Subject: transfer robot for our wet wafer tool

We build tools that polish and clean 300 mm wafers (SEMI M1). We need a wafer transfer robot with a splash tub, to carry one wet wafer at a time between stations without dripping on the tool as it turns. We expect to take 60 a year.

The stations stand round the robot at different heights. It has to lift through 900 mm at 500 mm/s, turn through at least 300 degrees at 240 degrees/s, and bring the wafer's centre 530 mm out from its turning axis. The rated load on the hand is 0.5 kg. With the wafer drawn in, everything that turns must stay within a 780 mm circle.

Each station holds its wafer on a 60 mm round pedestal, with 15 mm free underneath. The underside may be touched only in its outermost 12 mm. If power or air fails, the wafer must stay held and the lift must stay up. The controller must know when a wafer is missing.

The robot stands in a well of 550 x 500 mm, on four M10 bolts spaced 280 x 296 mm, with a sump beside its foot. Lowered, it may be 1,650 mm high from the mounting face. Our hoist takes 85 kg. The bay is wet with dilute acids, alkalis and peroxide, and no air from the machinery may reach the wafers; you can run ducts out of the bay. We supply 0.4 MPa air in 3 mm tube. Controller and amplifiers go in our cabinet.

We aim at a build cost of EUR 16,000 without the cabinet. You have your own machining, sheet-metal and plastics shops, and buy castings, mouldings, extrusions, forgings, coatings and standard drive parts from outside.

**Design reasoning**

## What the stations ask of each axis

I allow 0.2 s to reach full speed. I estimate the lifted mass at 33 kg, including 5.8 kg of arm and 10 kg of turning frame and tub.

- Lift: 33 kg x (9.8 + 2.5 m/s²) = 410 N.
- Turn, arm stretched: 10 kg x 0.2² + 1.9 kg x 0.45² + 4.4 kg x 0.15² = 0.9 kg m². At 21 rad/s² that takes 19 N m. The drive's own rotors come on top, and draw on its peak torque.
- Reach: about 0.27 kg m² at the shoulder, so 6 N m.

## Keeping machinery out of the spray

| Choice | Alternative | Why it loses |
|---|---|---|
| Lift in a column straight under the tub | Mast beside the arm | Its guide slot, over 900 mm long, stands open beside wet wafers |
| Two-link arm, one motor, belts to elbow and wrist | Straight slide | Needs at least 530 - (390 - 150) = 290 mm of slot, sealed against spray |
| | A motor in each joint | Two more servos and reducers, in the wet, against the cost aim |
| Tub that turns with the arm | Fixed pan | To catch drips at full reach it is 2 x (530 + 150) = 1,360 mm wide |
| Tub welded from sheet | Moulded or formed tub | A half-metre tool spread over 60 a year |

In the column and the arm's joints, only round things pass through seals. A 190 mm lift tube runs through a wiper on the column's roof, and each arm joint has a rotary lip seal.

The tube displaces 0.0284 m² x 0.5 m/s = 14 l/s. A fan draws an estimated 23 l/s through the column and out by a duct, so air should leak inward even as the tube descends.

## An arm that folds over its own tub

The wrist-to-wafer distance is 302 mm, which leaves 6 mm between the wafer's rim and the fork's clamp. Two 150 mm links at 15 degrees from straight add 290 mm, for a reach of 592 mm. Folded, the wafer's centre is 115 mm from the axis and the whole wafer lies over the tub.

The shoulder pulley stands still and has 60 teeth; the elbow's has 30. The forearm therefore turns back at twice the shoulder's angle. From elbow to wrist, 19 and 38 teeth halve it again, and the fork stays radial. Toothed idlers on eccentrics tension each belt and trim the link's angle.

Elbow and wrist each turn on two 6805 bearings, 37 mm between centres. Forearm, hand and load put about 7 N m on the elbow, or 190 N on each bearing. The belts add their own pull, the upper link's mostly on the lower bearing and the forearm's mostly on the upper one.

## Drives against their loads

| Axis | Needs | Has |
|---|---|---|
| Lift | 410 N, 500 mm/s | 400 W servo, 2:1 belt, 20 mm lead screw: 1.27 N m x 2 x 2π x 0.9 / 0.02 m = 718 N, rated 700 N; screw at 1,500 rpm |
| Turn | 19 N m, 240 degrees/s | 150 W servo, 2.5:1 belt, 50:1 strain-wave unit: 22 N m rated after seal drag, 66 N m peak; motor at 5,000 rpm |
| Reach | 6 N m, 240 degrees/s | The same drive again, so one set of parts serves both |
| Grip | Along the fork 4.1 N, from 0.5 kg x 8.2 m/s²; sideways, turning at full reach, 0.5 kg x 0.592 m x 21 rad/s² = 6.2 N | 12 N spring; its contacts, some 26 degrees off the fork's line, hold 2 x 12 N x tan 26° = 12 N sideways |

I estimate that the lift screw whirls from 2,870 rpm. Two rails with four blocks guide the carriage. With the arm stretched forwards, the tilting moment is about 410 N x 111 mm to the screw + 17 N m from the arm = 63 N m. Over 138 mm of block spacing that is 230 N a block. The reducers carry turn and reach on their own crossed-roller bearings.

## Holding the wafer by its rim

The fork is 4 mm thick, with a slot 74 mm wide at its narrowest for the pedestal. Four pads carry the wafer. A spring pushes two side bars against its rear rim and presses it onto the tip stops; air only opens the grip. A missing wafer lets the bars travel 1.1 mm further, and a magnetic sensor sees that.

## Where the drips go

The tub's drain lies 190 mm from the axis. A tray covers the column's roof, so the drain is over it at every angle of turn. But with the lift up, a drop falls 0.97 m in 0.44 s; at 240 degrees/s it flies 0.35 m meanwhile and lands 400 mm from the axis, past the tray. The drain needs a valve that shuts while the tub turns. The tray falls 1 degree to a 20 mm pipe that ends over the sump.

## Leads through turning joints

The hand's sensor lead and air tube pass through 11 mm bores in the shoulder, elbow and wrist posts. Loose loops in the tail and over the elbow take the twist of wrist and elbow; at the shoulder, the lines twist along the post. Two turns of coil in the lift tube take the main turn. Below, six lines form a flat ribbon whose loop rolls in a plastic trough.

## Making 60 a year

| Pieces | Material | Process and what it asks |
|---|---|---|
| Column, corner posts | Aluminium 6061-T6 | Extruded, sawn, milled; constant section |
| Links, wrist box, fork, lids, structural plates | Aluminium 6061-T6 | Milled; the upper link's two pilots cut in one set-up |
| Lift tube, drum, drive cup, hubs, flange, collar | Aluminium 6061-T6 | Turned; seal tracks of tube, drive cup and hubs hard anodised |
| Posts, spacers, eccentrics | Stainless 303 | Turned; bearing seats in one chucking |
| Tub, tray | PP | Laser-cut sheet, walls bent hot, hot-air welded; one thickness, 4 mm, but for the tray's collar and pipe |
| Skirts, undercovers | PP | Turned or milled |
| Wafer pads, bar tips | PPSU | Milled |
| Column covers, hood | Aluminium 5052-H32 | Laser; one bend in the hood |
| Shipping lock | Steel DC01 | Laser, two bends |
| Gaskets, sponge frames | FKM, foam | Knife-cut, as FKM gives off toxic fumes under a laser |

The column's section is about 3,390 mm² and 1,194 mm long. That is 11 kg in aluminium and 32 kg in steel, and the extra 21 kg would break the hoist's limit.

Motors, reducers, screw, guides, bearings, belts, seals, cylinder, fan and sensors are bought.

## Building and servicing it

Column, rails, carriage, screw and tube come first, then the roof with its tray and wiper. The turn drive hangs in the tube, and the reach drive sits on its drum. Tub and flange follow, then upper link, forearm and hand. Each belt is laid in its link before its hub is lowered into it.

For service, six screws free the head, which lifts out of the tube on the spare coil. The forearm's lid comes off by its own seven screws with the hand in place. The lift must be run down onto its buffer before anyone touches its belt.

## Check against the brief

| Target | Verdict |
|---|---|
| Lift 900 mm, 500 mm/s | Met by calculation |
| Turn 300 degrees, 240 degrees/s | Met: 330 degrees; speed by calculation |
| Reach 530 mm | Met: 592 mm |
| Load 0.5 kg | Met by calculation; fork sags about 1 mm at most under it |
| 780 mm circle | Met: 689 mm, over the tub's front wing |
| 60 mm pedestal, 15 mm free | Met: 7 mm each side; 9 mm of fork and pins goes under the wafer |
| Contact in outer 12 mm | Met: 9 mm gripped, about 11 mm at the end of the wafer's play |
| Wafer held, lift held | Met for loss of power or air: spring; brake of 1.6 N m against 0.52 N m. Missed if the lift's belt breaks |
| Missing wafer known | Met, by the grip sensor |
| Well 550 x 500 mm, bolts | Met by the robot itself: 481 x 434 mm; bolt pattern matches. A round 100 mm intake duct off the front would have under 90 mm to turn in, so the filter has a flat side inlet for 110 x 54 mm duct. It faces down within the robot's outline, with over 600 mm clear above the socket hood. The fan is still to be tested with it. The exhaust's 80 mm duct needs 35 + 80 = 115 mm, and has 108 mm if the well is centred on the bolts, so its spigot must be shortened |
| Height 1,650 mm | Met: 1,499 mm |
| Mass 85 kg | To be weighed: budget 65 kg, but the pieces add up to about 74 kg |
| No drips on the tool in a turn | Missed at full speed, though the whole folded wafer is over the tub: a drop off its front rim, 265 mm out, flies 0.16 m while it falls 102 mm to the lip, and lands 310 mm out. The lip is at 278 mm and must move out; then to be tested, with the drain's valve |
| Chemicals | To be tested, above all the coatings and the grip inside the hand. Hard anodising dissolves below about pH 4 and above about pH 9, so the buyer must name the liquids, and the wet seal tracks may need another surface |
| No air to the wafers | Column: to be tested, estimated 22 Pa below the bay with the tube descending. Hand: missed, as the grip's box is open to the bay close to the wafer |
| 0.4 MPa air | Met: 100 mm² gives 40 N against the 12 N spring |
| Amplifiers in the cabinet | Met: a power and a signal socket lead there |
| EUR 16,000 | Not costed: quotes and shop hours must be added up before release; served by the single arm motor, the repeated drive and the welded tub |

Trade-offs I accept:

- Turn and reach have no brakes, and elbow and wrist have no encoders.
- The tub catches drips only while the arm is folded.
- The shipping lock also finds the reach's zero, but its screw play allows about 0.3 degrees each way, so stations must be taught.

Faults I don't accept, and must change in the model below before release:

- The lift's only brake is behind its belt. A broken belt drops the lift. The screw needs its own power-off brake, and a sensor on the screw that cuts the brake's current when the belt breaks. Still to be worked out are the brake's place, as the carriage's plate and gussets leave only 64 mm across round the screw, and how far the lift falls before it grips.
- The grip's yoke leaves the wrist box through two open slots, so spray can reach its guides and cylinder, and a little air from them can reach the wafer. The box must be sealed where the push leaves it, and vented through the arm's hollow posts into the column. Still to be worked out are a seal that lets the yoke's two ends slide 6 mm, and a way for the air past the grommets and inserts that fill the bores round the leads.
- The upper arm belt bears 660 N. I estimate 630 N when the stretched fork meets a station and the drive trips at 30 N m, and that leaves out the rotors' momentum. A lower trip would not take that away. Once the shock is worked out, the turn must be slowed while the arm is stretched, or the belt made wider.
- Inward leakage depends on the fan, and nothing reports a dead one. A pressure switch in the column must stop the lift.
- Turning at full speed, the tub lets drops fly past its front lip and, from its drain, past the tray. The lip must move out, and the drain needs its valve. Still to be worked out is how that valve is driven.

design.py (build123d, millimetres) builds the pieces and their assembly, and ends with product, the parts list, where each made piece names the folder of its shop programs. Its other words: bodies: what moves as one, the first standing still; joins: how the copies of a body hold; joints: a tree, each at 0 in the pose drawn; after: joints that move first; loose: taken away before the rest moves; stops: copies that meet at the end of a range; couples: gears, screws, belts and cables; cables: drawn only; order: each copy with the way it comes from, and how far; show: about six seconds of the product at work; stands: false if it is held, hung or bolted down; mounted: what a wall, door or bench holds; comes_out: pulls right out; carries: the load of its use; yearly: how many are made in a year; spec: the ratings, loads, sizes and flows of such a product; turn: leaves its place by turning; drives: what moves each axis; tools: tool points with their payload; unit: two parts of one bought reducer or screw. Part 1 of 5:

FILE: design.py
"""Three-axis wafer robot: a 900 mm lift, a turning splash tub and a two-link belt arm with an edge-grip fork."""

import functools
import math

from build123d import *


# ---- Threads and fits
PITCH = {2: 0.4, 2.5: 0.45, 3: 0.5, 4: 0.7, 5: 0.8, 6: 1}
CLEARANCE = {2: 2.4, 2.5: 2.9, 3: 3.4, 4: 4.5, 5: 5.5, 6: 6.6}
COUNTERBORE = {2: 4.5, 2.5: 5, 3: 6.2, 4: 7.6, 5: 9.5, 6: 11}
CSK_HEAD = 2.24  # head diameter over thread diameter, ISO 10642
FIT = 0.04  # comes off every pilot
PRESS = 0.02  # comes off the bore for a stop pin or a bearing that nothing else keeps in
LIGHT_PRESS = 0.01  # for a bearing that a shoulder or clip keeps in
LEAD_IN = 0.5
DOWEL_FLOAT, DOWEL_PLAY = 0.5, 0.02  # the second dowel of a wide pair stands in a slot: its room each way along it, and its play across
TAKE_UP = 1.5  # a motor plate slides so far each way, to tension its belt
CORD_SQUEEZE, CORD_ROOM = 0.25, 1.4  # of an O-ring's cord: its squeeze, and its groove's width
SEALING_T = 1  # of a bonded sealing washer

# ---- Arm. Levels count from the tub's floor.
LINK = 150
FOLDED, STRETCHED = 128.5, 15  # direction of the upper link, from the line of reach
TURN_RANGE = 165
SHOULDER_R, ELBOW_R, WRIST_R = 70, 47.5, 36.5
LINK_WALL, LID_T, GASKET_T, GASKET_GAP = 4.5, 3, 0.6, 0.5
UPPER_BOTTOM, UPPER_FLOOR, UPPER_CEILING, UPPER_LID = 29, 39, 61, 69
UPPER_TOP = UPPER_LID - GASKET_GAP
FORE_BOTTOM, FORE_CHANNEL, FORE_FLOOR, FORE_LID = 84, 91, 95, 126
FORE_TOP = FORE_LID - GASKET_GAP
UPPER_COVER, FORE_COVER, COVER_SKIN, UPPER_COVER_X, FORE_COVER_X = 21, 79.5, 1.5, 75, 80
SKIRT_BOTTOM, ELBOW_RING_TOP, ELBOW_SKIRT_BOTTOM, COLLAR_TOP, COLLAR_D = 12, 73, 73.6, 142, 72
LID_SINK = 1.8
SPONGE_T, SPONGE_GAP, SPONGE_W = 2, 1.4, 3  # frames that seal the undercovers and the column
COLLAR_PCD, HEAD_GROOVE_W, HEAD_GROOVE_DEPTH = 68, 4.8, 2  # the collar's screw heads run in a groove under the wrist tail
COLLAR_RING, CARRIER_RING, FLANGE_RING, CUP_RING = (60, 1.5), (170, 2), (200, 2), (180, 2)  # O-rings, bore and cord
COLLAR_BOTTOM, COLLAR_SPIGOT, WRIST_BORE = FORE_LID + LID_T, 5, 63  # the wrist hub is lowered through this bore
FORE_LID_END, FORE_POCKET_END, WRIST_PAD_D = 130, 108, 75  # the lid stops short of the wrist, under the hand
FORE_CHANNEL_X, FORE_CHANNEL_Y = 86, 14  # the way of lead and air tube
COVER_HOLE_D, COVER_HOLE_ANGLE, COVER_HOLE_DEPTH = 2, 65, 3
RECESS = 2  # depth of the pilot recesses

# ---- Elbow and wrist: a hub on two 6805 bearings round a hollow post
BEARING_BORE, BEARING_D, BEARING_W, BEARING_GAP = 25, 37, 7, 30
INNER_LAND, OUTER_LAND = 28.5, 34
HUB_D, HUB_PCD, SEAL_D, SEAL_W, HUB_GAP_D = 55, 46, 63, 4, 57
ELBOW_HUB_TOP, WRIST_HUB_TOP = FORE_BOTTOM + RECESS, 145
BEARING_STACK = 2 * BEARING_W + BEARING_GAP
POST_BORE, POST_NECK, NUT_D, NUT_T = 11, 17, 28, 5  # M17 x 1 lock nut, DIN 981 KM3
ELBOW_FOOT, ELBOW_FOOT_D, WRIST_FOOT_D, FOOT_T = 35, 80, 48, 5
PRELOAD, NIP = 0.1, 0.02  # the inner spacer is so much shorter than the outer, and the outer stack so much longer than its bore
HUB_DOWEL_D, HUB_DOWEL_L, HUB_LEDGE, HUB_WASHER_T = 4, 12, 4.5, 0.8  # each link lies so thick under its hub screws' washers
KEY_DEPTHS = {3: (1.8, 1.4), 4: (2.5, 1.8), 5: (3, 2.3), 6: (3.5, 2.8)}  # DIN 6885, in shaft and hub, by the key's width
SHOULDER_SEAT = 20, 6, 20  # diameter, and its key's width and length: 190 N/mm2 on the flank at the peak torque
ELBOW_SEAT = 17.5, 3, 22  # it passes over the thread; the 19-tooth pulley has no room for a wider key, and this bears 50 N/mm2 at the belt's full pull

# ---- Arm belts, HTD 5M
BELT_PITCH, ARM_BELT_W, CORD_RISE = 5, 15, 0.57
BELT_BACK = {3: 1.2, 5: 1.7}  # by pitch
GROOVE_R, GROOVE_DEPTH, TOOTH_R = 1.55, 2.16, 0.45  # the groove's round root, and the radius on each tooth's tip
SHOULDER_TEETH, ELBOW_TEETH, POST_TEETH, WRIST_TEETH, IDLER_TEETH = 60, 30, 19, 38, 20
UPPER_BELT, FORE_BELT = UPPER_FLOOR + 4, FORE_FLOOR + 4
# A toothed idler stands inside each strand, so that no belt is bent backwards. Moved out together, a pair tensions its belt; one out and one in, it sets the link's angle.
UPPER_IDLERS, FORE_IDLERS = [(67, -28.8), (67, 28.8)], [(72, -13.6), (42, 9.9)]  # for belts of 530 and 445
IDLER_BORE, IDLER_D, IDLER_W, IDLER_SEAT, IDLER_THROW = 12, 21, 5, 6.5, 2
IDLER_BOTTOM, IDLER_TOP, IDLER_FLANGE_D, IDLER_FLANGE_T = 2.5, 20.5, 34, 1
CLIP_Z, CLIP_GROOVE_D, CLIP_GROOVE_W = IDLER_SEAT + 2 * IDLER_W, 11.5, 1.1  # circlip DIN 471, 12 x 1
IDLER_HEIGHT = CLIP_Z + 2.7
BELT_WAY_WALL, BELT_WAY_CUTTER, BELT_WAY_SPANS = 3, 50, ((60, 102), (126, 160))  # where a T-slot cutter's neck has room: in the forearm's pocket, and in the wrist's bore

# ---- Hand. x counts from the wrist axis.
WAFER_D, WAFER_X = 300, 302  # SEMI M1
TAIL_R, TAIL_BOTTOM, TAIL_FLOOR, TAIL_LID = 37.5, 142.5, 149.5, 178
TAIL_TOP = TAIL_LID - GASKET_GAP
EAR_X, EAR_Y, EAR_BOLT_Y, EAR_BOLT_Z = 38, 53.5, 44, 172
BOX_X0, BOX_X1, BOX_Y, NOSE_X, NOSE_Y = 47, 95, 62, 133, 40
EAR_DOWEL_Y, EAR_DOWEL_Z, EAR_DOWEL_D, EAR_SLOT_DEPTH = 50.5, 177, 3, 5.5
BOX_LID, BOX_BOTTOM, BOX_CEILING, BOX_TOP, BOX_CHAMFER = 164, 166, 179, 182, 0.8
LEDGE_X, ROOT_Y = 146, 58
FORK_BOTTOM, FORK_TOP, CLAMP_TOP, CLAMP_CHAMFER = 171, 175, 179, 0.6
FORK_EDGE = [(BOX_X1, ROOT_Y), (176, ROOT_Y), (236, 73.5), (442, 73.5), (448, 54), (449, 48), (447.5, 46.5)]
SLOT_X, SLOT_R = 299, 37
SLOT_EDGE = [(SLOT_X, SLOT_R), (341, SLOT_R), (385, 46.5), (460, 46.5)]
PAD_SEAT, PAD_TOP, PIN_TOP, PIN_D, PIN_ROUND = 176, 179, 180, 4.4, 2
PIN_ANGLE, STOP_ANGLE, PAD_PLAY, PAD_SLOPE, PAD_SINK = 20.8, 25.8, 2, 30, 2
STOP_L, STOP_W, STOP_LEAD = 7, 5.6, 1.5
TIP_PAD = [(433.5, 57.5), (443, 51.3), (446.6, 52), (446.6, 55), (442.7, 68.5), (441, 71), (434.8, 71), (434.8, 67), (438, 61.5)]
REAR_PAD = [(147.5, 41.5), (160, 41.5), (164, 51), (171, 53), (170, 56.5), (147.5, 56.5)]
REAR_PAD_HOLES = [(150.8, 45.5), (153.5, 52.5)]
GRIP_STROKE = 6
GUIDE_Y, GUIDE_X0, GUIDE_PITCH, GUIDE_H, SLIDER_X = 25.5, 54.4, 15, 8, 69
YOKE_X0, YOKE_X1, YOKE_BOTTOM, YOKE_STEP, YOKE_END = 62.5, 72.5, 167.5, BOX_CEILING - GUIDE_H, 167
BAR_X0, BAR_X1, BAR_Y, BAR_W, BAR_LAP, TIP_X = 70, 166, 73.75, 11.5, 10, 171
TIP_LIP, TIP_LIP_Z = 1, 177.5  # overhangs the wafer's rim
BAR_HOLE_X, TIP_HOLE_X, BAR_HOLE_Y, BAR_SETTING = 77.8, 161.3, 3.2, 0.6
BLOCK_X0, BLOCK_L, BLOCK_W, BLOCK_H, ADJUSTER_Y = 60, 9, 10.5, 6.5, 2.5
CYLINDER_X, CYLINDER_BOTTOM, CYLINDER_SINK, ROD_Z, LUG_X = 88, 168, 1.5, 173.5, 72
MAGNET_X, MAGNET_D, MAGNET_T = 72, 3, 2
SENSOR_Y, SENSOR_BOTTOM, AIR_Y, LEAD_Z, BUSH_D, BUSH_X0, BUSH_X1 = 14, 173.5, -9, 173.5, 6, 31, 51
ARM_LINE_D, PLUG_D, PLUG_L = 3, 6, 14  # sensor lead and air tube, and their couplings
SIDE_PLATE_T = 2

# ---- Tub: the wall's centre line, in the turning frame
TUB_T, TUB_BEND = 4, 4
TUB_HIGH, TUB_NOTCH, TUB_FRONT, TUB_LIP, TUB_APRON = 194, 183, 123, 74, 36
TUB_LEFT, TUB_RIGHT, RISER_X = 205, -159, 131
DECK_X, DECK_TOP, DECK_SLOPE = 212, 60, 12  # the deck under the fork drains back into the tub
TUB_BACK = [(-56, TUB_LEFT), (-138, 163), (-232, 18), (-232, -18), (-215, -70), (-185, -70), (-67, TUB_RIGHT)]
TUB_NOSE = [(221, TUB_RIGHT), (271, -52), (276, 0), (271, 52), (250, 108), (160, TUB_LEFT)]
RISER = [(RISER_X, TUB_RIGHT + TUB_T / 2), (RISER_X, -151), (DECK_X - TUB_T / 2, -44), (DECK_X - TUB_T / 2, 44), (RISER_X, 196), (RISER_X, TUB_LEFT - TUB_T / 2)]  # its ends meet the walls squarely
FRONT_WING = [(230, -127), (296, -181), (258, -195), (196, TUB_RIGHT), (215, -150)]
REAR_WING = [(-207, -70), (-207, -83), (-174, -120), (-229, -167), (-198, -187), (-67, -187), (-67, -150), (-180, -65)]
PANEL_D, DRAIN, DRAIN_D, DRAIN_MOUTH = 264, (190, 0), 13, 15  # at every angle of the turn, the drain is over the tray on the column's roof
FLANGE_D, FLANGE_T, FLANGE_FOOT_D, FLANGE_SINK = 210, 11, 196, 7.5
LOCK_T, LOCK_Y, LOCK_BACK, LOCK_FRONT, LOCK_TOP, LOCK_FOOT_R = 1.5, 55, -62, 107.5, 75.5, 124
LOCK_PILLAR, LOCK_STUD, LOCK_SOCKET = 8, 12, 6.5  # two pillars stay in the floor when the lock is taken off
LOCK_FOOT = SEALING_T + LOCK_PILLAR
LOCK_THREAD = 13  # in the upper link, deep enough for the lock's screws to go back as plugs

# ---- Turn and reach drives: two hollow strain-wave units, size 25, with their motors
UNIT_D, UNIT_OUT_D, UNIT_COVER_D, UNIT_PILOT_D, UNIT_SHAFT_D, UNIT_BORE = 110, 86, 85, 60, 38, 29
UNIT_FACE, UNIT_BACK, UNIT_END, UNIT_RATIO = -18.5, -45, -55, 50  # from the output face
CASE_FLOOR, CASE_BOTTOM, CASE_BORE, MOTOR_OFFSET = -73, -80, 30, 51
MOTOR_FACE, MOTOR_FLAT, MOTOR_L = CASE_BOTTOM - 6, 3.5, 94
DRIVE_PITCH, DRIVE_BELT_W, INPUT_TEETH, MOTOR_TEETH, DRIVE_BELT = 3, 9, 60, 24, -68
REACH_FACE, TURN_FACE = 5.5, -198
CARRIER_D, CARRIER_T, CARRIER_BOTTOM, CARRIER_BORE, CARRIER_SEAT = 312, 6, -17, 92, REACH_FACE + UNIT_FACE
TURN_SEAL_D, TURN_SEAL_W, CARRIER_SKIRT_D = 210, 10, 218
CARRIER_WINDOW_R, CARRIER_WINDOW_W, CARRIER_WINDOW_SPAN = 125, 26, 24
DRUM_D, DRUM_BORE, DRUM_BOTTOM = 166, 150, -188
HOUSING_BOTTOM, HOUSING_TOP = TURN_FACE + UNIT_FACE - RECESS, -206.5
CUP_D, CUP_BORE, CUP_BOTTOM, CUP_TOP, CUP_RIM, CUP_SPIGOT, CUP_FIT = 180, 168, HOUSING_TOP - 3, CARRIER_BOTTOM - 1, 11, 18, 0.2
WINDOW_W, WINDOW_BOTTOM, WINDOW_TOP = 90, -170, -50  # in drum and cup
SHOULDER_HUB_D, SHOULDER_HUB_TOP, SHOULDER_SEAL_D, SHOULDER_SEAL_W, SHOULDER_COLLAR = 85, UPPER_BOTTOM + RECESS, 100, 6, UPPER_BOTTOM - 1
SLEEVE_D, SLEEVE_FLANGE_D, SLEEVE_FLANGE_T, BEARING_FLOAT = 27, 50, 3, 1
TURN_PIN_D, TURN_STOP_R, TURN_BUFFER_D = 8, 66, 20
REACH_PIN_D, REACH_STOP_R, REACH_BUFFER_D, REACH_PIN_ANGLE = 6, 55, 16, 250
OVERRUN, FOLDED_OVERRUN = 2, 0.5  # to the reach's buffer, and to its solid stop: the wrist tail would meet the tub at 1.4 degrees
TRACK_PLAY, TRACK_DEPTH, PIN_REACH, BUFFER_GRIP = 1.4, 7, 6, 0.3

# ---- Lift, straight under the tub and sunk below the stations' deck. Levels count from the face that it is bolted to
STROKE, OVERTRAVEL, TUB_FLOOR = 900, 9, 1305  # at the foot of the stroke, 30 mm is left for fingers over the tray's rim and over the wiper
BASE_T, COLUMN_TOP, TOP_T = 16, 1210, 15
BACK_X, FRONT_X, HALF_W, WEB_T, POST_W, BOSS_W, WING_X = -218, 115, 130, 6, 20, 16, -158
SHEET_T, COVER_LAP, EAVE, DRIP_DEPTH, REBATE = 1.5, 6, 10, 1.5, 4.5  # the covers lap over the base's plinth and under the roof's eaves
COVER_CHAMFER, FRAME_DOWEL_D, FRAME_SLOT_DEPTH = 0.3, 5, 9
LEDGE, ROOF = BASE_T - COVER_LAP, COLUMN_TOP + COVER_LAP
HOOD_L, HOOD_SLOPE, HOOD_FLANGE, HOOD_T = 100, 15, 12, 2
ROOF_TOP = COLUMN_TOP + TOP_T
TRAY_EDGE = [(215, 89), (89, 215), (-160, 215), (-262, 110)]  # half the rim's centre line, 16 mm or more outside the drain's path
TRAY_FALL, TRAY_LEVEL, TRAY_RIM_BOTTOM, TRAY_RIM_TOP = 1, 8.5, -4, 45  # degrees toward the back; levels over the roof
TRAY_COLLAR_D, TRAY_COLLAR_H, WIPER_T = 250, 16, 6
WIPER_D, WIPER_H, WIPER_BRIM, WIPER_SQUEEZE, WIPER_FLOAT = 220, 14, 3, 0.5, 1.5  # hat seal for a 190 mm rod
PIPE_AT, PIPE_D, PIPE_WALL, PIPE_END, PIPE_CLIP_Z, PIPE_CLIP_FOOT = (-243, 0), 20, 2, 30, 300, 6
RAIL_X, RAIL_Y, RAIL_W, RAIL_Z, RAIL_L, RAIL_PITCH, BLOCK_RISE = -198, 65, 23, 22, 1180, 60, 40  # size 25 profile rail
BLOCK_Z, BLOCK_PITCH = (90, 228), 35
PLATE_BACK, PLATE_T, PLATE_BOTTOM, PLATE_Y = RAIL_X + BLOCK_RISE, 15, 40, 92
SHELF_BOTTOM, SHELF_TOP, SHELF_R, SPIGOT_H, SPIGOT_BORE = 270, 286, 97, 14, 162
SHELF_VENTS, VENT_D = [(-45, 0), (5, 0), (20, -48)], 40
GUSSET_Y, GUSSET_T, GUSSET_H, GUSSET_L = 37, 10, 140, 130
TUBE_D, TUBE_WALL, TUBE_BORE, TUBE_TOP, TUBE_FIT = 190, 4, 183, TUB_FLOOR + CUP_TOP - CUP_RIM, 0.1
SCREW_X, SCREW_LEAD, LIFT_MOTOR_X, BRIDGE_TOP, BRIDGE_ROOF, LIFT_BELT = -111, 20, -4.5, 60, 48, 30
SCREW_TEETH, LIFT_MOTOR_TEETH, BRIDGE_STEP = 36, 18, 52
LIFT_KEY_Z, LIFT_KEY_L, LIFT_KEYS = 38, 14, {12: 4, 14: 5}  # the key's width, by shaft
TOP_SEAT_D, TOP_BEARING_W, TOP_JOURNAL = 24 - PRESS, 6, 11.98  # a 6901 bearing sits tight in the plate, and the screw slides in it as the column grows
TOP_FLOAT = 2  # over the screw's shoulder and over its end
TOP_SEAT_DEPTH = TOP_BEARING_W + TOP_FLOAT
BUFFER_H = PLATE_BOTTOM - OVERTRAVEL - BASE_T
DOG_Z, CLAMP_Z, RIBBON_Y, RIBBON_X, RIBBON_PITCH = 155, 720, 38, 40, 5.5
RIBBON_LEADS, LEAD_SQUEEZE = (5, 5, ARM_LINE_D, ARM_LINE_D, 5, 5), 0.3
TROUGH_BOTTOM, TROUGH_TOP, TROUGH_W, TROUGH_FLOOR, TROUGH_H = 220, 690, 38, 2, 10
BOARD_AT, BOARD_L, BOARD_W, BOARD_T, BOARD_RISE = (10, -88), 110, 56, 1.6, 10
BOARD_PLUGS = {"lower limit": (-25, 18), "upper limit": (-10, 18), "brake": (5, 18), "grip sensor": (20, 18), "fan": (35, 18), "valve": (-25, -18), "controller": (20, -18)}
VALVE_AT, EARTH_AT, BOND_AT = (-100, -95), (80, 20), (70, 60)
COVER_STUD, PANEL_STUD, WASHER_T, LUG_T = (70, 80), (5, 130), 0.5, 1  # earth studs, in the sheets' own frames
POWER_SOCKET, SIGNAL_SOCKET, AIR_INLET, FAN_AT = (-25, 70), (-70, 70), (5, 50), (62, 70)  # y and z on the front panel
FAN_W, FAN_T, FAN_BORE, FAN_PITCH, DUCT_FLANGE = 80, 38, 76, 71.5, 3
INTAKE_AT, INTAKE_W, INTAKE_BORE, INTAKE_PITCH = (0, 950), 140, 110, 125
INTAKE_BODY_D, INTAKE_DEPTH, INLET_W, INLET_T, INLET_END = 118, 98, 110, 54, 90  # the flat inlet passes between the flange's lower screws


def polar(radius, angle, centre=(0, 0)):
    return centre[0] + radius * math.cos(math.radians(angle)), centre[1] + radius * math.sin(math.radians(angle))


def bolt_circle(pcd, count, start=0, centre=(0, 0)):
    return [polar(pcd / 2, start + 360 * k / count, centre) for k in range(count)]


def both_sides(*points):
    return [(x, side * y) for x, y in points for side in ((1, -1) if y else (1,))]


def along(a, b, distance):
    share = distance / math.dist(a, b)
    return a[0] + (b[0] - a[0]) * share, a[1] + (b[1] - a[1]) * share


def on_top(points, z):
    return [Location((x, y, z)) for x, y in points]


def underneath(points, z):
    return [Location((x, y, z), (180, 0, 0)) for x, y in points]


def facing(way, points):
    return [Location(Plane(point, z_dir=way)) for point in points]


def radial(diameter, angles, z):
    return [Location(Plane((*polar(diameter / 2, a), z), z_dir=(*polar(1, a), 0))) for a in angles]


def tip_d(teeth, pitch=BELT_PITCH):
    """Outside diameter of a toothed pulley: the belt's cords lie on the pitch circle."""
    return teeth * pitch / math.pi - 2 * CORD_RISE


def belt_normal(wheel, next_wheel):
    """Direction from two (centre, radius) wheels to the strand between them, taken anticlockwise."""
    (a, ra), (b, rb) = wheel, next_wheel
    return math.degrees(math.atan2(b[1] - a[1], b[0] - a[0]) - math.acos((ra - rb) / math.dist(a, b)))


def arm_wheels(near_teeth, far_teeth, idlers):
    centres, teeth = ((0, 0), idlers[0], FAR, idlers[1]), (near_teeth, IDLER_TEETH, far_teeth, IDLER_TEETH)
    return [(centre, tip_d(count) / 2) for centre, count in zip(centres, teeth)]


def hub_phase(near_teeth, far_teeth, idlers, near_at, far_at):
    """How far a hub's teeth are turned against the link that it carries, for a whole number of pitches from groove to groove along a strand."""
    near, idler, far, _ = arm_wheels(near_teeth, far_teeth, idlers)
    leaves, arrives = belt_normal(near, idler), belt_normal(idler, far)
    straight = sum(math.sqrt(math.dist(a, b) ** 2 - (ra - rb) ** 2) for (a, ra), (b, rb) in ((near, idler), (idler, far)))
    pitches = straight / BELT_PITCH + ((leaves - near_at) * near_teeth + (arrives - leaves) * IDLER_TEETH + (far_at - arrives) * far_teeth) / 360
    return (round(pitches) - pitches) * 360 / far_teeth


FAR = (LINK, 0)  # the next axis, in a link's own frame
ELBOW_PHASE = hub_phase(SHOULDER_TEETH, ELBOW_TEETH, UPPER_IDLERS, -FOLDED, -2 * FOLDED)
WRIST_PHASE = hub_phase(POST_TEETH, WRIST_TEETH, FORE_IDLERS, 2 * FOLDED, FOLDED)


# ---- Hole patterns
UPPER_LID_HOLES = both_sides(polar(62, 150), polar(62, 105), (34, 58.7), (62, 54.5), (116, 44))
LOCK_HOLES = both_sides(polar(62, 80), (-62, 0))
LOCK_FOOT_HOLES = both_sides(polar(118.5, 7.5))
UPPER_COVER_HOLES = both_sides((95, 49), polar(43.5, 65, FAR))
SKIRT_HOLES = bolt_circle(131, 4, 45)
ELBOW_FOOT_HOLES = both_sides(polar(36, 35, FAR), polar(36, 95, FAR))
ELBOW_FOOT_DOWEL = [polar(36, 0, FAR)]
ELBOW_RING_HOLES = both_sides((40, 0), polar(40, 110))
ELBOW_SKIRT_HOLES = bolt_circle(80, 4, 45)
HUB_ANGLES = range(30, 360, 60)
HUB_HOLES, HUB_DOWEL = [polar(HUB_PCD / 2, angle) for angle in HUB_ANGLES], [(HUB_PCD / 2, 0)]
FORE_LID_HOLES = both_sides((-39.5, 0), (22, 38), (65, 36.5), (107, 31.5))
FORE_COVER_HOLES = both_sides((86, 29), (122, 30), (181.5, 0))
WRIST_FOOT_HOLES = bolt_circle(39, 4, 45)
COLLAR_HOLES = bolt_circle(COLLAR_PCD, 6, 30)
TAIL_LID_HOLES = both_sides((-32.5, 0), (0, 33), (32.5, 33))
CLAMP_HOLES = both_sides((102, 48.5), (121, 48.5), (140.5, 48.5), (140.5, 16))
BOX_LID_HOLES = both_sides((51, 51), (90.5, 46), (139, 32))
GUIDE_HOLES = both_sides(*[(GUIDE_X0 + k * GUIDE_PITCH, GUIDE_Y) for k in range(4)])
SLIDER_HOLES = both_sides(*[(SLIDER_X + x, GUIDE_Y + y) for x in (-4, 4) for y in (-6, 6)])
CYLINDER_HOLES = both_sides((105, 11.5), (103.5, 17.8))
SENSOR_HOLES = [(61.5, SENSOR_Y), (68.5, SENSOR_Y)]
SIDE_PLATE_HOLES = [(51.5, 174), (90.5, 174)]
BLOCK_HOLES = [(2.3, -3), (6.7, -1.2)]
PIN_AT, STOP_AT = (polar((WAFER_D + width) / 2, angle, (WAFER_X, 0)) for width, angle in ((PIN_D, PIN_ANGLE), (STOP_W, STOP_ANGLE)))
TUB_HOLES, FLANGE_HOLES = bolt_circle(292, 16), bolt_circle(186, 8, 22.5)
OUTPUT_HOLES, UNIT_HOLES = bolt_circle(74, 8, 22.5), bolt_circle(102, 6, 30)
DRUM_HOLES, CUP_HOLES = bolt_circle((DRUM_D + DRUM_BORE) / 2, 8), bolt_circle((CUP_D + CUP_BORE) / 2, 8, 22.5)
MOTOR_HOLES = bolt_circle(46, 4, 45, (MOTOR_OFFSET, 0))  # 40 mm servo flange: pilot 30, bolt circle 46
MOTOR_PLATE_HOLES = both_sides((38, 27))
SLEEVE_HOLES = bolt_circle(40, 2)
ANCHOR_HOLES, ANCHOR_DOWELS = bolt_circle(42, 4, 45), bolt_circle(42, 2, 90)
TUBE_ANGLES = [30 + 60 * k for k in range(6)]
TUBE_LEVELS = SHELF_TOP + SPIGOT_H / 2, TUBE_TOP - CUP_SPIGOT / 2  # neither row of screws ever reaches the wiper
WIPER_HOLES = bolt_circle(234, 6, 30)
POST_AT = both_sides((FRONT_X - POST_W / 2, HALF_W - POST_W / 2))
COLUMN_HOLES = both_sides(((BACK_X + RAIL_X) / 2, RAIL_Y), (WING_X - BOSS_W / 2, HALF_W - BOSS_W / 2))
COLUMN_DOWELS = both_sides(((BACK_X + RAIL_X) / 2, RAIL_Y - 11))
GROUND_HOLES, JACK_HOLES = both_sides((-190, 148), (90, 148)), both_sides((-165, 148), (65, 148))
RAIL_HOLES = [RAIL_Z + 20 + k * RAIL_PITCH for k in range(20)]
BLOCK_BOLTS = [(side * RAIL_Y + y * BLOCK_PITCH / 2, level + z * BLOCK_PITCH / 2) for side in (1, -1) for level in BLOCK_Z for y in (-1, 1) for z in (-1, 1)]
MIDDLE = (BASE_T + COLUMN_TOP) / 2
SIDE_LEVELS, FRONT_LEVELS = ([MIDDLE + (k - (count - 1) / 2) * step for k in range(count)] for count, step in ((7, 190), (8, 160)))
HOOD_Z = FRONT_LEVELS[1]
BRIDGE_HOLES, BRIDGE_DOWELS = both_sides((-128, 41), (23, 41)), [(-105, 41), (0, -41)]
SUPPORT_HOLES = bolt_circle(50, 4, 45, (SCREW_X, 0))
LIFT_MOTOR_HOLES = bolt_circle(70, 4, 45, (LIFT_MOTOR_X, 0))  # 60 mm servo flange: pilot 50, bolt circle 70
LIFT_PLATE_HOLES = both_sides((LIFT_MOTOR_X - 22, 41), (LIFT_MOTOR_X + 22, 41))
NUT_HOLES = both_sides(polar(23.5, 60, (SCREW_X, 0)), polar(23.5, 120, (SCREW_X, 0)))
PLATE_FRONT = PLATE_BACK + PLATE_T
UPPER_BUFFER_AT, LOWER_BUFFER_AT = ([(PLATE_BACK + PLATE_T / 2, y)] for y in (0, 20))  # the lower one stands aside, clear of the lift belt
PLATE_TOP_HOLES = both_sides((PLATE_BACK + PLATE_T / 2, 20), (PLATE_BACK + PLATE_T / 2, 65))
GUSSET_TOP_HOLES, GUSSET_BACK_HOLES = (25, 105), (25, 70, 115)
LIMIT_LEVELS = DOG_Z - OVERTRAVEL, DOG_Z + STROKE + OVERTRAVEL  # they trip 3 mm beyond the stroke
BOARD_HOLES = both_sides((BOARD_L / 2 - 5, BOARD_W / 2 - 5), (5 - BOARD_L / 2, BOARD_W / 2 - 5))
VALVE_HOLES = [(-12, 0), (12, 0)]
RIBBON_CLAMP_HOLES = (-24, 24)
TROUGH_HOLES = [(RIBBON_Y + y, z) for y in RIBBON_CLAMP_HOLES for z in (TROUGH_BOTTOM + 60, TROUGH_TOP - 60)]
FAN_HOLES, INTAKE_HOLES = (both_sides((-pitch / 2, pitch / 2), (pitch / 2, pitch / 2)) for pitch in (FAN_PITCH, INTAKE_PITCH))

# ---- Frames of the links in the folded pose
TURRET = Pos(0, 0, TUB_FLOOR)
DECK = TURRET * Pos(DECK_X, 0, DECK_TOP) * Rot(0, -DECK_SLOPE, 0)
TRAY = Pos(0, 0, ROOF_TOP + TRAY_LEVEL) * Rot(0, -TRAY_FALL, 0)
UPPER = TURRET * Rot(0, 0, FOLDED)
ELBOW = UPPER * Pos(*FAR)
FORE = ELBOW * Rot(0, 0, -2 * FOLDED)
WRIST = FORE * Pos(*FAR)
HAND = WRIST * Rot(0, 0, FOLDED)
TURN_DRIVE = TURRET * Pos(0, 0, TURN_FACE) * Rot(0, 0, 180)
REACH_DRIVE = TURRET * Pos(0, 0, REACH_FACE) * Rot(0, 0, 180)
DRIVES = TURN_DRIVE, REACH_DRIVE
INWARD = Align.CENTER, Align.CENTER, Align.MAX
OUTWARD = Align.CENTER, Align.CENTER, Align.MIN
CUT = Mode.SUBTRACT


# ---- Features. A place's z axis points out of the material.
def moved(points, by):
    return [(x + by[0], y + by[1]) for x, y in points]


def drill(places, diameter, depth):
    with Locations(*places):
        Cylinder(diameter / 2, depth, align=INWARD, mode=CUT)


def tap(places, size, depth, through=False):
    drill(places, size, depth)
    if not through:
        drill(places, size - PITCH[size], depth + 2 * PITCH[size])


def clear(places, size, depth, sunk=0):
    drill(places, CLEARANCE[size], depth)
    if sunk:
        drill(places, COUNTERBORE[size], sunk)


def cone(places, diameter):
    with Locations(*places):
        Cone(0, diameter / 2, diameter / 2, align=INWARD, mode=CUT)


def countersink(places, size, depth):
    clear(places, size, depth)
    cone(places, CSK_HEAD * size + 0.2)


def seat(places, diameter, depth):
    """A bore with its lead-in."""
    drill(places, diameter, depth)
    with Locations(*places):
        Cone(diameter / 2 - LEAD_IN, diameter / 2 + LEAD_IN, 2 * LEAD_IN, align=INWARD, mode=CUT)


def layer(sketch, z0, z1, mode=Mode.ADD):
    extrude(sketch.moved(Location((0, 0, z0))), z1 - z0, dir=(0, 0, 1), mode=mode)


def contour(profile):
    """The (radius, z) corners of a turned profile, given as (diameter, z) or (diameter, z, chamfer)."""
    corners = [(p[0] / 2, p[1]) for p in profile]
    points = []
    for k, corner in enumerate(corners):
        if len(profile[k]) == 3:
            points += [along(corner, corners[k - 1], profile[k][2]), along(corner, corners[(k + 1) % len(corners)], profile[k][2])]
        else:
            points.append(corner)
    return points


def turn(profile):
    with BuildSketch(Plane.XZ) as section:
        Polygon(*contour(profile), align=None)
    revolve(section.sketch, Axis.Z)


def sleeve(bore, diameter, z0, z1, edge=0.3):
    return [(bore, z0, edge), (diameter, z0, edge), (diameter, z1, edge), (bore, z1, edge)]


def groove_depth(ring):
    return ring[1] * (1 - CORD_SQUEEZE)


def face_groove(ring):
    """The plan of an O-ring's groove in a flat face."""
    bore, cord = ring
    return disc(bore + cord + CORD_ROOM * cord, bore=bore + cord - CORD_ROOM * cord)


def spigot_groove(ring, bore, top):
    """An O-ring's groove in a spigot, as (diameter, bottom, top)."""
    return bore - 2 * groove_depth(ring), top - CORD_ROOM * ring[1], top


def cut_groove(diameter, z0, z1):
    layer(disc(diameter + 5, bore=diameter), z0, z1, CUT)


def groove_centres(teeth, pitch=BELT_PITCH):
    """The centre of the first groove's root, on the x axis, and that of the tip radius beside it."""
    share, rim = pitch / BELT_PITCH, tip_d(teeth, pitch) / 2
    root, tip, apart = rim - (GROOVE_DEPTH - GROOVE_R) * share, rim + 0.01 - TOOTH_R * share, (GROOVE_R + TOOTH_R) * share
    return (root, 0), polar(tip, math.degrees(math.acos((root**2 + tip**2 - apart**2) / (2 * root * tip))))


def cut_teeth(teeth, z0, z1, pitch=BELT_PITCH):
    """HTD grooves: a round root that runs out into a radius at each tooth's tip."""
    root_r, tip_r = GROOVE_R * pitch / BELT_PITCH, TOOTH_R * pitch / BELT_PITCH
    root, tip = groove_centres(teeth, pitch)
    flank, land = along(root, tip, root_r), along(tip, (0, 0), -tip_r)
    with BuildSketch() as groove:
        with BuildLine():
            ThreePointArc(flank, (root[0] - root_r, 0), (flank[0], -flank[1]))
            for side in (1, -1):
                RadiusArc((flank[0], side * flank[1]), (land[0], side * land[1]), -side * tip_r)
            Polyline(land, (land[0] + 1, land[1]), (land[0] + 1, -land[1]), (land[0], -land[1]))
        make_face()
    with BuildSketch() as grooves:
        with PolarLocations(0, teeth):
            add(groove.sketch)
    layer(grooves.sketch, z0, z1, CUT)


# ---- Sketches
def disc(diameter, centre=(0, 0), bore=0):
    with BuildSketch() as plan:
        with Locations(centre):
            Circle(diameter / 2)
            if bore:
                Circle(bore / 2, mode=CUT)
    return plan.sketch


def panel(x0, x1, y0, y1, radius=0):
    with BuildSketch() as plan:
        with Locations(((x0 + x1) / 2, (y0 + y1) / 2)):
            RectangleRounded(x1 - x0, y1 - y0, radius) if radius else Rectangle(x1 - x0, y1 - y0)
    return plan.sketch


def outline(points):
    with BuildSketch() as plan:
        Polygon(*points, align=None)
    return plan.sketch


def mirrored(half):
    return [(x, -y) for x, y in half] + half[::-1]


def joined(*sketches, less=(), within=None, radius=0):
    """The sketches united, less others, with their sharp corners rounded."""
    with BuildSketch() as plan:
        for sketch in sketches:
            add(sketch)
        for sketch in less:
            add(sketch, mode=CUT)
        if within:
            add(within, mode=Mode.INTERSECT)
        if radius:
            fillet([v for v in plan.vertices() if is_sharp(v, plan.edges())], radius)
    return plan.sketch


def is_sharp(vertex, edges):
    ways = [e.tangent_at(end) for e in edges for end in (0, 1) if (e.position_at(end) - Vector(vertex)).length < 1e-4]
    return len(ways) == 2 and ways[0].cross(ways[1]).length > 0.02


def tapered(r0, r1, x0=0, x1=LINK):
    """Two circles on the x axis and the tangents between them."""
    angle = math.degrees(math.acos((r0 - r1) / (x1 - x0)))
    a, b = polar(r0, angle, (x0, 0)), polar(r1, angle, (x1, 0))
    with BuildSketch() as plan:
        with BuildLine():
            ThreePointArc(a, (x0 - r0, 0), (a[0], -a[1]))
            Line((a[0], -a[1]), (b[0], -b[1]))
            ThreePointArc((b[0], -b[1]), (x1 + r1, 0), b)
            Line(b, a)
        make_face()
    return plan.sketch


def bosses(points, diameter=9):
    """Screw bosses that stand in from a link's wall."""
    with BuildSketch() as plan:
        with Locations(*points):
            Circle(diameter / 2)
    return plan.sketch


def arc_slot(radius, start, end, width):
    with BuildSketch() as plan:
        with BuildLine():
            for side, angle in ((-1, start), (1, end)):
                CenterArc((0, 0), radius + side * width / 2, start, end - start)
                centre = polar(radius, angle)
                ThreePointArc(polar(radius - width / 2, angle), polar(width / 2, angle + side * 90, centre), polar(radius + width / 2, angle))
        make_face()
    return plan.sketch


def slots(points, size, travel):
    """For screws that let a piece slide along x."""
    with BuildSketch() as plan:
        with Locations(*points):
            SlotCenterToCenter(2 * travel, CLEARANCE[size])
    return plan.sketch


def dowel_slot(first, second, diameter):
    """For the second dowel, in line with the first: it clocks the piece, and takes up the error in their distance."""
    with BuildSketch() as plan:
        with Locations(second):
            SlotCenterToCenter(2 * DOWEL_FLOAT, diameter + DOWEL_PLAY, rotation=math.degrees(math.atan2(second[1] - first[1], second[0] - first[0])))
    return plan.sketch


def grown(sketch, distance):
    with BuildSketch() as plan:
        add(sketch)
        offset(amount=distance)
    return plan.sketch


def strip(points, thickness, radius):
    """The section of a sheet that is bent along a centre line."""
    with BuildLine() as path:
        FilletPolyline(*points, radius=radius + thickness / 2) if len(points) > 2 else Line(*points)
    with BuildSketch() as section:
        trace(path.edges(), thickness)
    return section.sketch


def belt_loop(wheels, grow):
    """The area inside a line round (centre, radius) wheels, taken anticlockwise."""
    wheels = [(centre, radius + grow) for centre, radius in wheels]
    pairs = list(zip(wheels, wheels[1:] + wheels[:1]))
    normals = [belt_normal(*pair) for pair in pairs]
    with BuildSketch() as plan:
        with BuildLine():
            for k, ((a, ra), (b, rb)) in enumerate(pairs):
                wrap = (normals[k] - normals[k - 1]) % 360
                ThreePointArc(*[polar(ra, normals[k - 1] + wrap * share, a) for share in (0, 0.5, 1)])
                Line(polar(ra, normals[k], a), polar(rb, normals[k], b))
        make_face()
    return plan.sketch


# ---- Column
def plinth():
    """Set back from the covers by their sponge frames, like the rebates of column and posts. These stand on it with flange sealant."""
    return panel(BACK_X, FRONT_X - SPONGE_GAP, SPONGE_GAP - HALF_W, HALF_W - SPONGE_GAP)


def make_base_plate():
    with BuildPart() as plate:
        layer(panel(BACK_X - 4, FRONT_X + 4, -165, 165, 12), 0, LEDGE)
        layer(plinth(), LEDGE, BASE_T)
        clear(underneath(COLUMN_HOLES + POST_AT + BRIDGE_HOLES, 0), 6, BASE_T, sunk=6.5)
        drill(on_top(COLUMN_DOWELS[:1] + BRIDGE_DOWELS, BASE_T), FRAME_DOWEL_D, BASE_T)
        layer(dowel_slot(*COLUMN_DOWELS, FRAME_DOWEL_D), BASE_T - FRAME_SLOT_DEPTH, BASE_T, CUT)
        drill(on_top(GROUND_HOLES, LEDGE), 11, LEDGE)
        tap(on_top(JACK_HOLES, LEDGE), 6, LEDGE, through=True)  # these screws level the wafer's plane
        tap(on_top(LOWER_BUFFER_AT, BASE_T), 6, 10)
        tap(on_top(moved(BOARD_HOLES, BOARD_AT) + moved(VALVE_HOLES, VALVE_AT), BASE_T), 3, 8)
        tap(on_top([EARTH_AT, BOND_AT], BASE_T), 4, 10)
    return plate.part


def column_section():
    """The extruded channel, with two rail pads, and a screw boss and a rebate at each tip."""
    web, pad = BACK_X + WEB_T, RAIL_X + 3
    pad_y = RAIL_Y - RAIL_W / 2 - 5, RAIL_Y + RAIL_W / 2 + 2
    half = [(BACK_X, HALF_W), (WING_X, HALF_W), (WING_X, HALF_W - BOSS_W), (WING_X - BOSS_W, HALF_W - BOSS_W), (WING_X - BOSS_W, HALF_W - WEB_T),
            (web, HALF_W - WEB_T), (web, pad_y[1]), (pad, pad_y[1]), (pad, pad_y[0]), (web, pad_y[0])]
    rebates = [panel(WING_X - REBATE, WING_X + 1, *sorted(side * y for y in (HALF_W - SPONGE_GAP, HALF_W + 1))) for side in (1, -1)]
    return joined(joined(outline(mirrored(half)), radius=1), less=rebates, radius=0.5)


RAIL_SEAT = RAIL_Y - RAIL_W / 2, RAIL_Y + RAIL_W / 2 + 3


def make_column():
    with BuildPart() as column:
        layer(column_section(), BASE_T, COLUMN_TOP)
        for side in (1, -1):
            layer(panel(RAIL_X, RAIL_X + 5, *sorted(side * y for y in RAIL_SEAT)), BASE_T, COLUMN_TOP, CUT)
            tap(facing((1, 0, 0), [(RAIL_X, side * RAIL_Y, z) for z in RAIL_HOLES]), 6, 14)
            tap(facing((0, side, 0), [(WING_X - BOSS_W / 2, side * HALF_W, z) for z in SIDE_LEVELS]), 4, 8)
        tap(facing((1, 0, 0), [(BACK_X + WEB_T, 0, z - dz) for z in LIMIT_LEVELS for dz in (10, 20)]), 3, WEB_T, through=True)
        tap(facing((-1, 0, 0), [(BACK_X, PIPE_AT[1], PIPE_CLIP_Z)]), 4, WEB_T, through=True)
        tap(underneath(COLUMN_HOLES, BASE_T) + on_top(COLUMN_HOLES, COLUMN_TOP), 6, 14)
        drill(underneath(COLUMN_DOWELS, BASE_T) + on_top(COLUMN_DOWELS, COLUMN_TOP), FRAME_DOWEL_D, 10)
    return column.part


def post_section():
    half = POST_W / 2
    rebates = [panel(-half - 1, REBATE - half, half - SPONGE_GAP, half + 1), panel(half - SPONGE_GAP, half + 1, -half - 1, REBATE - half)]
    return joined(panel(-half, half, -half, half), less=rebates, radius=0.5)


def make_corner_post():
    with BuildPart() as post:
        layer(post_section(), BASE_T - MIDDLE, COLUMN_TOP - MIDDLE)
        tap(on_top([(0, 0)], COLUMN_TOP - MIDDLE) + underneath([(0, 0)], BASE_T - MIDDLE), 6, 14)
        tap(facing((0, 1, 0), [(0, POST_W / 2, z - MIDDLE) for z in SIDE_LEVELS]), 4, 8)
        tap(facing((1, 0, 0), [(POST_W / 2, 0, z - MIDDLE) for z in FRONT_LEVELS]), 4, 9)
    return post.part


def eaves(out):
    return panel(BACK_X - out, FRONT_X + out, -HALF_W - out, HALF_W + out, out)


def drip_groove():
    return joined(eaves(EAVE - 2), less=[eaves(EAVE - 6)])


def make_top_plate():
    """The column's roof, wholly under the tray. A groove under its eaves makes the bay's spray drip clear of the covers."""
    with BuildPart() as plate:
        layer(plinth(), 0, COVER_LAP)
        layer(eaves(EAVE), COVER_LAP, TOP_T)
        layer(drip_groove(), COVER_LAP, COVER_LAP + DRIP_DEPTH, CUT)
        seat(on_top([(0, 0)], TOP_T), TUBE_D + 3, TOP_T)
        drill(underneath(COLUMN_DOWELS[:1], 0), FRAME_DOWEL_D, 9.5)
        layer(dowel_slot(*COLUMN_DOWELS, FRAME_DOWEL_D), 0, FRAME_SLOT_DEPTH, CUT)
        clear(on_top(COLUMN_HOLES + POST_AT, TOP_T), 6, TOP_T, sunk=6.5)
        tap(on_top(WIPER_HOLES, TOP_T), 4, 9)
        seat(underneath([(SCREW_X, 0)], 0), TOP_SEAT_D, TOP_SEAT_DEPTH)
        drill(underneath([(SCREW_X, 0)], 0), 20, TOP_SEAT_DEPTH + TOP_FLOAT)
        tap(underneath(UPPER_BUFFER_AT, 0), 6, 9.5)
    return plate.part


WIPER_SEAT = TRAY_COLLAR_H - WIPER_BRIM + WIPER_SQUEEZE


def make_tray_collar():
    """Stands on the roof with flange sealant, and keeps the wiper above what lies in the tray. The wiper floats in its recess until the ring is screwed down."""
    with BuildPart() as collar:
        layer(disc(TRAY_COLLAR_D, bore=TUBE_D + 6), 0, TRAY_COLLAR_H)
        drill(on_top([(0, 0)], TRAY_COLLAR_H), WIPER_D + 2 * WIPER_FLOAT, TRAY_COLLAR_H - WIPER_SEAT)
        clear(on_top(WIPER_HOLES, TRAY_COLLAR_H), 4, TRAY_COLLAR_H)
    return collar.part


def make_tray_floor():
    """Built flat. It catches all that the tub's drain lets fall, and slopes to the down pipe."""
    with BuildPart() as floor:
        layer(joined(beside(mirrored(TRAY_EDGE), -TUB_T / 2 - 0.15), less=[disc(TRAY_COLLAR_D + 0.3), disc(PIPE_D + 0.4, PIPE_AT)]), -TUB_T, 0)
    return floor.part


TRAY_MIDDLE, TRAY_RIM_H = ROOF_TOP + (TRAY_RIM_BOTTOM + TRAY_RIM_TOP) / 2, TRAY_RIM_TOP - TRAY_RIM_BOTTOM
TRAY_RIM = [([(TRAY_EDGE[0][0], 0), *TRAY_EDGE, (TRAY_EDGE[-1][0], 0)], -TRAY_RIM_H / 2, TRAY_RIM_H / 2)]


def make_tray_rim():
    """One of two like halves."""
    return bent_wall(TRAY_RIM)


def make_down_pipe():
    """Ends behind the base plate, over the bay's sump; a 20 mm hose fits its foot."""
    with BuildPart() as pipe:
        layer(disc(PIPE_D, bore=PIPE_D - 2 * PIPE_WALL), PIPE_END, ROOF_TOP + TRAY_LEVEL - TUB_T - 0.5)
    return pipe.part


def make_wiper_ring():
    """Of metal, so that it squeezes the wiper's brim between its screws too."""
    with BuildPart() as ring:
        layer(disc(TRAY_COLLAR_D, bore=TUBE_D + 14), 0, WIPER_T)
        clear(on_top(WIPER_HOLES, WIPER_T), 4, WIPER_T)
    return ring.part


COVER_BOTTOM, COVER_TOP = LEDGE + 1, ROOF - 0.5

def side_cover_plan():
    return panel(WING_X - BOSS_W, FRONT_X, COVER_BOTTOM, COVER_TOP, 2)


def front_panel_plan():
    return panel(-HALF_W, HALF_W, COVER_BOTTOM, COVER_TOP, 2)


def make_side_cover():
    with BuildPart() as cover:
        layer(side_cover_plan(), 0, SHEET_T)
        chamfer(cover.faces().filter_by(Plane.XY).edges(), COVER_CHAMFER)
        clear(on_top([(x, z) for x in (WING_X - BOSS_W / 2, POST_AT[0][0]) for z in SIDE_LEVELS], SHEET_T), 4, SHEET_T)
        drill(on_top([COVER_STUD], SHEET_T), 4, SHEET_T)
    return cover.part


def make_front_panel():
    with BuildPart() as cover:
        layer(front_panel_plan(), 0, SHEET_T)
        chamfer(cover.faces().filter_by(Plane.XY).edges(), COVER_CHAMFER)
        clear(on_top([(y, z) for _, y in POST_AT for z in FRONT_LEVELS], SHEET_T), 4, SHEET_T)
        clear(on_top([(side * RIBBON_Y + y, CLAMP_Z) for side in (1, -1) for y in RIBBON_CLAMP_HOLES] + TROUGH_HOLES, SHEET_T), 4, SHEET_T)
        clear(on_top(moved(FAN_HOLES, FAN_AT) + moved(INTAKE_HOLES, INTAKE_AT), SHEET_T), 4, SHEET_T)
        drill(on_top([POWER_SOCKET, SIGNAL_SOCKET], SHEET_T), 25.3, SHEET_T)
        drill(on_top([AIR_INLET], SHEET_T), 12.3, SHEET_T)
        drill(on_top([FAN_AT], SHEET_T), FAN_BORE, SHEET_T)
        drill(on_top([INTAKE_AT], SHEET_T), INTAKE_BORE, SHEET_T)
        drill(on_top([PANEL_STUD], SHEET_T), 4, SHEET_T)
    return cover.part


def cover_sponge(start, end):
    """Stuck on a cover, inside its screws, round the opening between two uprights."""
    opening = panel(start, end, BASE_T, COLUMN_TOP)
    with BuildPart() as frame:
        layer(joined(grown(opening, SPONGE_W + 0.7), less=[grown(opening, 0.7)]), 0, SPONGE_T)
    return frame.part


def make_side_sponge():
    return cover_sponge(WING_X, FRONT_X - POST_W)


def make_front_sponge():
    return cover_sponge(POST_W - HALF_W, HALF_W - POST_W)


def make_socket_hood():
    """Throws the bay's drips clear of the plugs. Built in the front panel's frame, under two of its screws."""
    fold = HOOD_Z - HOOD_FLANGE, HOOD_T / 2
    with BuildPart() as hood:
        extrude(Plane.YZ * strip([(HOOD_Z + HOOD_FLANGE, HOOD_T / 2), fold, polar(HOOD_L, 90 + HOOD_SLOPE, fold)], HOOD_T, HOOD_T), HALF_W, both=True)
        clear(on_top([(y, HOOD_Z) for _, y in POST_AT], HOOD_T), 4, HOOD_T)
    return hood.part


def make_ribbon_trough():
    """Guides the rolling loop, and keeps it off the front panel's metal."""
    with BuildPart() as trough:
        layer(panel(RIBBON_Y - 30, RIBBON_Y + 30, TROUGH_BOTTOM, TROUGH_TOP, 3), 0, TROUGH_H)
        layer(panel(RIBBON_Y - TROUGH_W / 2, RIBBON_Y + TROUGH_W / 2, TROUGH_BOTTOM, TROUGH_TOP), 0, TROUGH_H - TROUGH_FLOOR, CUT)
        tap(on_top(TROUGH_HOLES, TROUGH_H), 4, TROUGH_H, through=True)
    return trough.part


def ribbon_y(k):
    return RIBBON_Y + (k - 2.5) * RIBBON_PITCH


def make_ribbon_clamp():
    """Its stepped groove squeezes each lead against the front panel."""
    with BuildPart() as clamp:
        layer(panel(-30, 30, -10, 10, 3), 0, 12)
        for k, lead in enumerate(RIBBON_LEADS):
            half = (RIBBON_PITCH + (lead == max(RIBBON_LEADS))) / 2
            layer(panel(ribbon_y(k) - RIBBON_Y - half, ribbon_y(k) - RIBBON_Y + half, -10, 10), 12 - lead + LEAD_SQUEEZE, 12, CUT)
        tap(on_top([(y, 0) for y in RIBBON_CLAMP_HOLES], 12), 4, 12, through=True)
    return clamp.part


def make_drive_bridge():
    with BuildPart() as bridge:
        layer(panel(PLATE_FRONT + 3, 35, -48, 48, 4), BASE_T, BRIDGE_TOP)
        layer(panel(PLATE_FRONT, 40, -34, 34), BASE_T, BRIDGE_ROOF, CUT)
        seat(on_top([(SCREW_X, 0)], BRIDGE_TOP), 40, BRIDGE_TOP - BRIDGE_ROOF)
        layer(panel(LIFT_MOTOR_X - 38, 40, -50, 50), BRIDGE_STEP, BRIDGE_TOP, CUT)
        drill(on_top([(LIFT_MOTOR_X, 0)], BRIDGE_STEP), 44, BRIDGE_STEP - BRIDGE_ROOF)
        tap(on_top(SUPPORT_HOLES, BRIDGE_TOP), 5, BRIDGE_TOP - BRIDGE_ROOF, through=True)
        tap(on_top(LIFT_PLATE_HOLES, BRIDGE_STEP), 5, 10)
        tap(underneath(BRIDGE_HOLES, BASE_T), 6, 14)
        drill(underneath(BRIDGE_DOWELS[:1], BASE_T), FRAME_DOWEL_D, 10)
        layer(dowel_slot(*BRIDGE_DOWELS, FRAME_DOWEL_D), BASE_T, BASE_T + FRAME_SLOT_DEPTH, CUT)
    return bridge.part


def make_lift_motor_plate():
    with BuildPart() as plate:
        layer(joined(panel(LIFT_MOTOR_X - 33, LIFT_MOTOR_X + 33, -48, 48, 4), less=[slots(LIFT_PLATE_HOLES, 5, TAKE_UP)]), BRIDGE_STEP, BRIDGE_TOP)
        seat(on_top([(LIFT_MOTOR_X, 0)], BRIDGE_TOP), 50, BRIDGE_TOP - BRIDGE_STEP)
        tap(on_top(LIFT_MOTOR_HOLES, BRIDGE_TOP), 5, BRIDGE_TOP - BRIDGE_STEP, through=True)
    return plate.part


def make_junction_board():
    with BuildPart() as board:
        layer(panel(-BOARD_L / 2, BOARD_L / 2, -BOARD_W / 2, BOARD_W / 2), 0, BOARD_T)
        drill(on_top(BOARD_HOLES, BOARD_T), 3.2, BOARD_T)
    return board.part


# ---- Carriage
def make_carriage_plate():
    """Built flat: x across, y up, z away from the rails."""
    with BuildPart() as plate:
        layer(panel(-PLATE_Y, PLATE_Y, PLATE_BOTTOM, SHELF_BOTTOM, 2), 0, PLATE_T)
        layer(panel(-24, 24, 180, 250, 10), 0, PLATE_T, CUT)
        layer(panel(-24, 24, 65, 135, 10), 0, PLATE_T, CUT)
        clear(on_top(BLOCK_BOLTS, PLATE_T), 6, PLATE_T, sunk=6)
        clear(underneath([(side * (GUSSET_Y), SHELF_BOTTOM - z) for side in (1, -1) for z in GUSSET_BACK_HOLES], 0), 5, PLATE_T, sunk=5.5)
        tap(on_top([(0, DOG_Z)], PLATE_T), 6, PLATE_T, through=True)
        tap(facing((0, 1, 0), [(y, SHELF_BOTTOM, PLATE_T / 2) for _, y in PLATE_TOP_HOLES]), 6, 13)
    return plate.part


def make_gusset():
    with BuildPart() as gusset:
        layer(joined(outline([(0, 0), (0, -GUSSET_H), (22, -GUSSET_H), (GUSSET_L, -22), (GUSSET_L, 0)]), radius=2), -GUSSET_T / 2, GUSSET_T / 2)
        tap(facing((0, 1, 0), [(x, 0, 0) for x in GUSSET_TOP_HOLES]), 5, 12)
        tap(facing((-1, 0, 0), [(0, -z, 0) for z in GUSSET_BACK_HOLES]), 5, 12)
    return gusset.part


SHELF_GUSSET_HOLES = both_sides(*[(PLATE_FRONT + x, GUSSET_Y) for x in GUSSET_TOP_HOLES])


def ribbon_slot(wider=0):
    return panel(RIBBON_X - 7 - wider, RIBBON_X + 7 + wider, RIBBON_Y - 20 - wider, RIBBON_Y + 20 + wider, 6.5 + wider)


def make_shelf():
    """It floats on its screws until the carriage has been run up and down, so that the nut finds its line. Through its vents the exhaust draws on the tube and the drives' room."""
    depth = SHELF_TOP - SHELF_BOTTOM
    with BuildPart() as shelf:
        layer(joined(panel(PLATE_BACK, 0, -PLATE_Y, PLATE_Y), disc(2 * SHELF_R), radius=8.2), SHELF_BOTTOM, SHELF_TOP)
        turn([(SPIGOT_BORE, SHELF_TOP), (TUBE_BORE - TUBE_FIT, SHELF_TOP), (TUBE_BORE - TUBE_FIT, SHELF_TOP + SPIGOT_H, LEAD_IN), (SPIGOT_BORE, SHELF_TOP + SPIGOT_H)])
        seat(underneath([(SCREW_X, 0)], SHELF_BOTTOM), 36, depth)
        layer(ribbon_slot(), SHELF_BOTTOM, SHELF_TOP, CUT)
        drill(on_top(SHELF_VENTS, SHELF_TOP), VENT_D, depth)
        tap(on_top(NUT_HOLES, SHELF_TOP), 5, depth, through=True)
        clear(on_top(PLATE_TOP_HOLES, SHELF_TOP), 6, depth, sunk=6.5)
        clear(on_top(SHELF_GUSSET_HOLES, SHELF_TOP), 5, depth, sunk=5.5)
        tap(radial(TUBE_BORE, TUBE_ANGLES, TUBE_LEVELS[0]), 4, 12, through=True)
    return shelf.part


TUBE_SEATS = SPIGOT_H + 1, CUP_SPIGOT + 1  # bored at the foot for the shelf, at the head for the drive cup


def make_lift_tube():
    """Its outside is the wiper's track, turned true to both seats."""
    with BuildPart() as tube:
        layer(disc(TUBE_D, bore=TUBE_D - 2 * TUBE_WALL), SHELF_TOP, TUBE_TOP)
        seat(underneath([(0, 0)], SHELF_TOP), TUBE_BORE, TUBE_SEATS[0])
        seat(on_top([(0, 0)], TUBE_TOP), TUBE_BORE, TUBE_SEATS[1])
        for level in TUBE_LEVELS:
            countersink(radial(TUBE_D, TUBE_ANGLES, level), 4, TUBE_WALL)
    return tube.part


# ---- Turn and reach drives
UNIT_BOLT_SEAT = UNIT_FACE + 3.5
DRIVE_CUP = [(CUP_BORE, CUP_BOTTOM, LEAD_IN), (CUP_D, CUP_BOTTOM, LEAD_IN), (CUP_D, CUP_TOP - CUP_RIM - CUP_SPIGOT), (TUBE_BORE - TUBE_FIT, CUP_TOP - CUP_RIM - CUP_SPIGOT, 1),
             (TUBE_BORE - TUBE_FIT, CUP_TOP - CUP_RIM), (TUBE_D, CUP_TOP - CUP_RIM, 0.3), (TUBE_D, CUP_TOP, 1.5), (CUP_BORE, CUP_TOP, LEAD_IN)]
CUP_GROOVE = spigot_groove(CUP_RING, TUBE_BORE, CUP_TOP - CUP_RIM - 2)
HEAD_SCREW_Z = TUBE_LEVELS[1] - TUB_FLOOR


def service_window():
    """On the reach motor's side and opposite: for its plugs, its belt and the arm's couplings."""
    return panel(-WINDOW_W / 2, WINDOW_W / 2, WINDOW_BOTTOM, WINDOW_TOP, 12)


def make_drive_cup():
    """Its rim rests on the lift tube's end and is the turn seal's track. The turn drive hangs from its foot."""
    with BuildPart() as cup:
        turn(DRIVE_CUP)
        cut_groove(*CUP_GROOVE)
        extrude(Plane.YZ * service_window(), CUP_D, both=True, mode=CUT)
        tap(underneath(CUP_HOLES, CUP_BOTTOM), 3, 9)
        tap(radial(TUBE_BORE, TUBE_ANGLES, HEAD_SCREW_Z), 4, 9, through=True)
    return cup.part
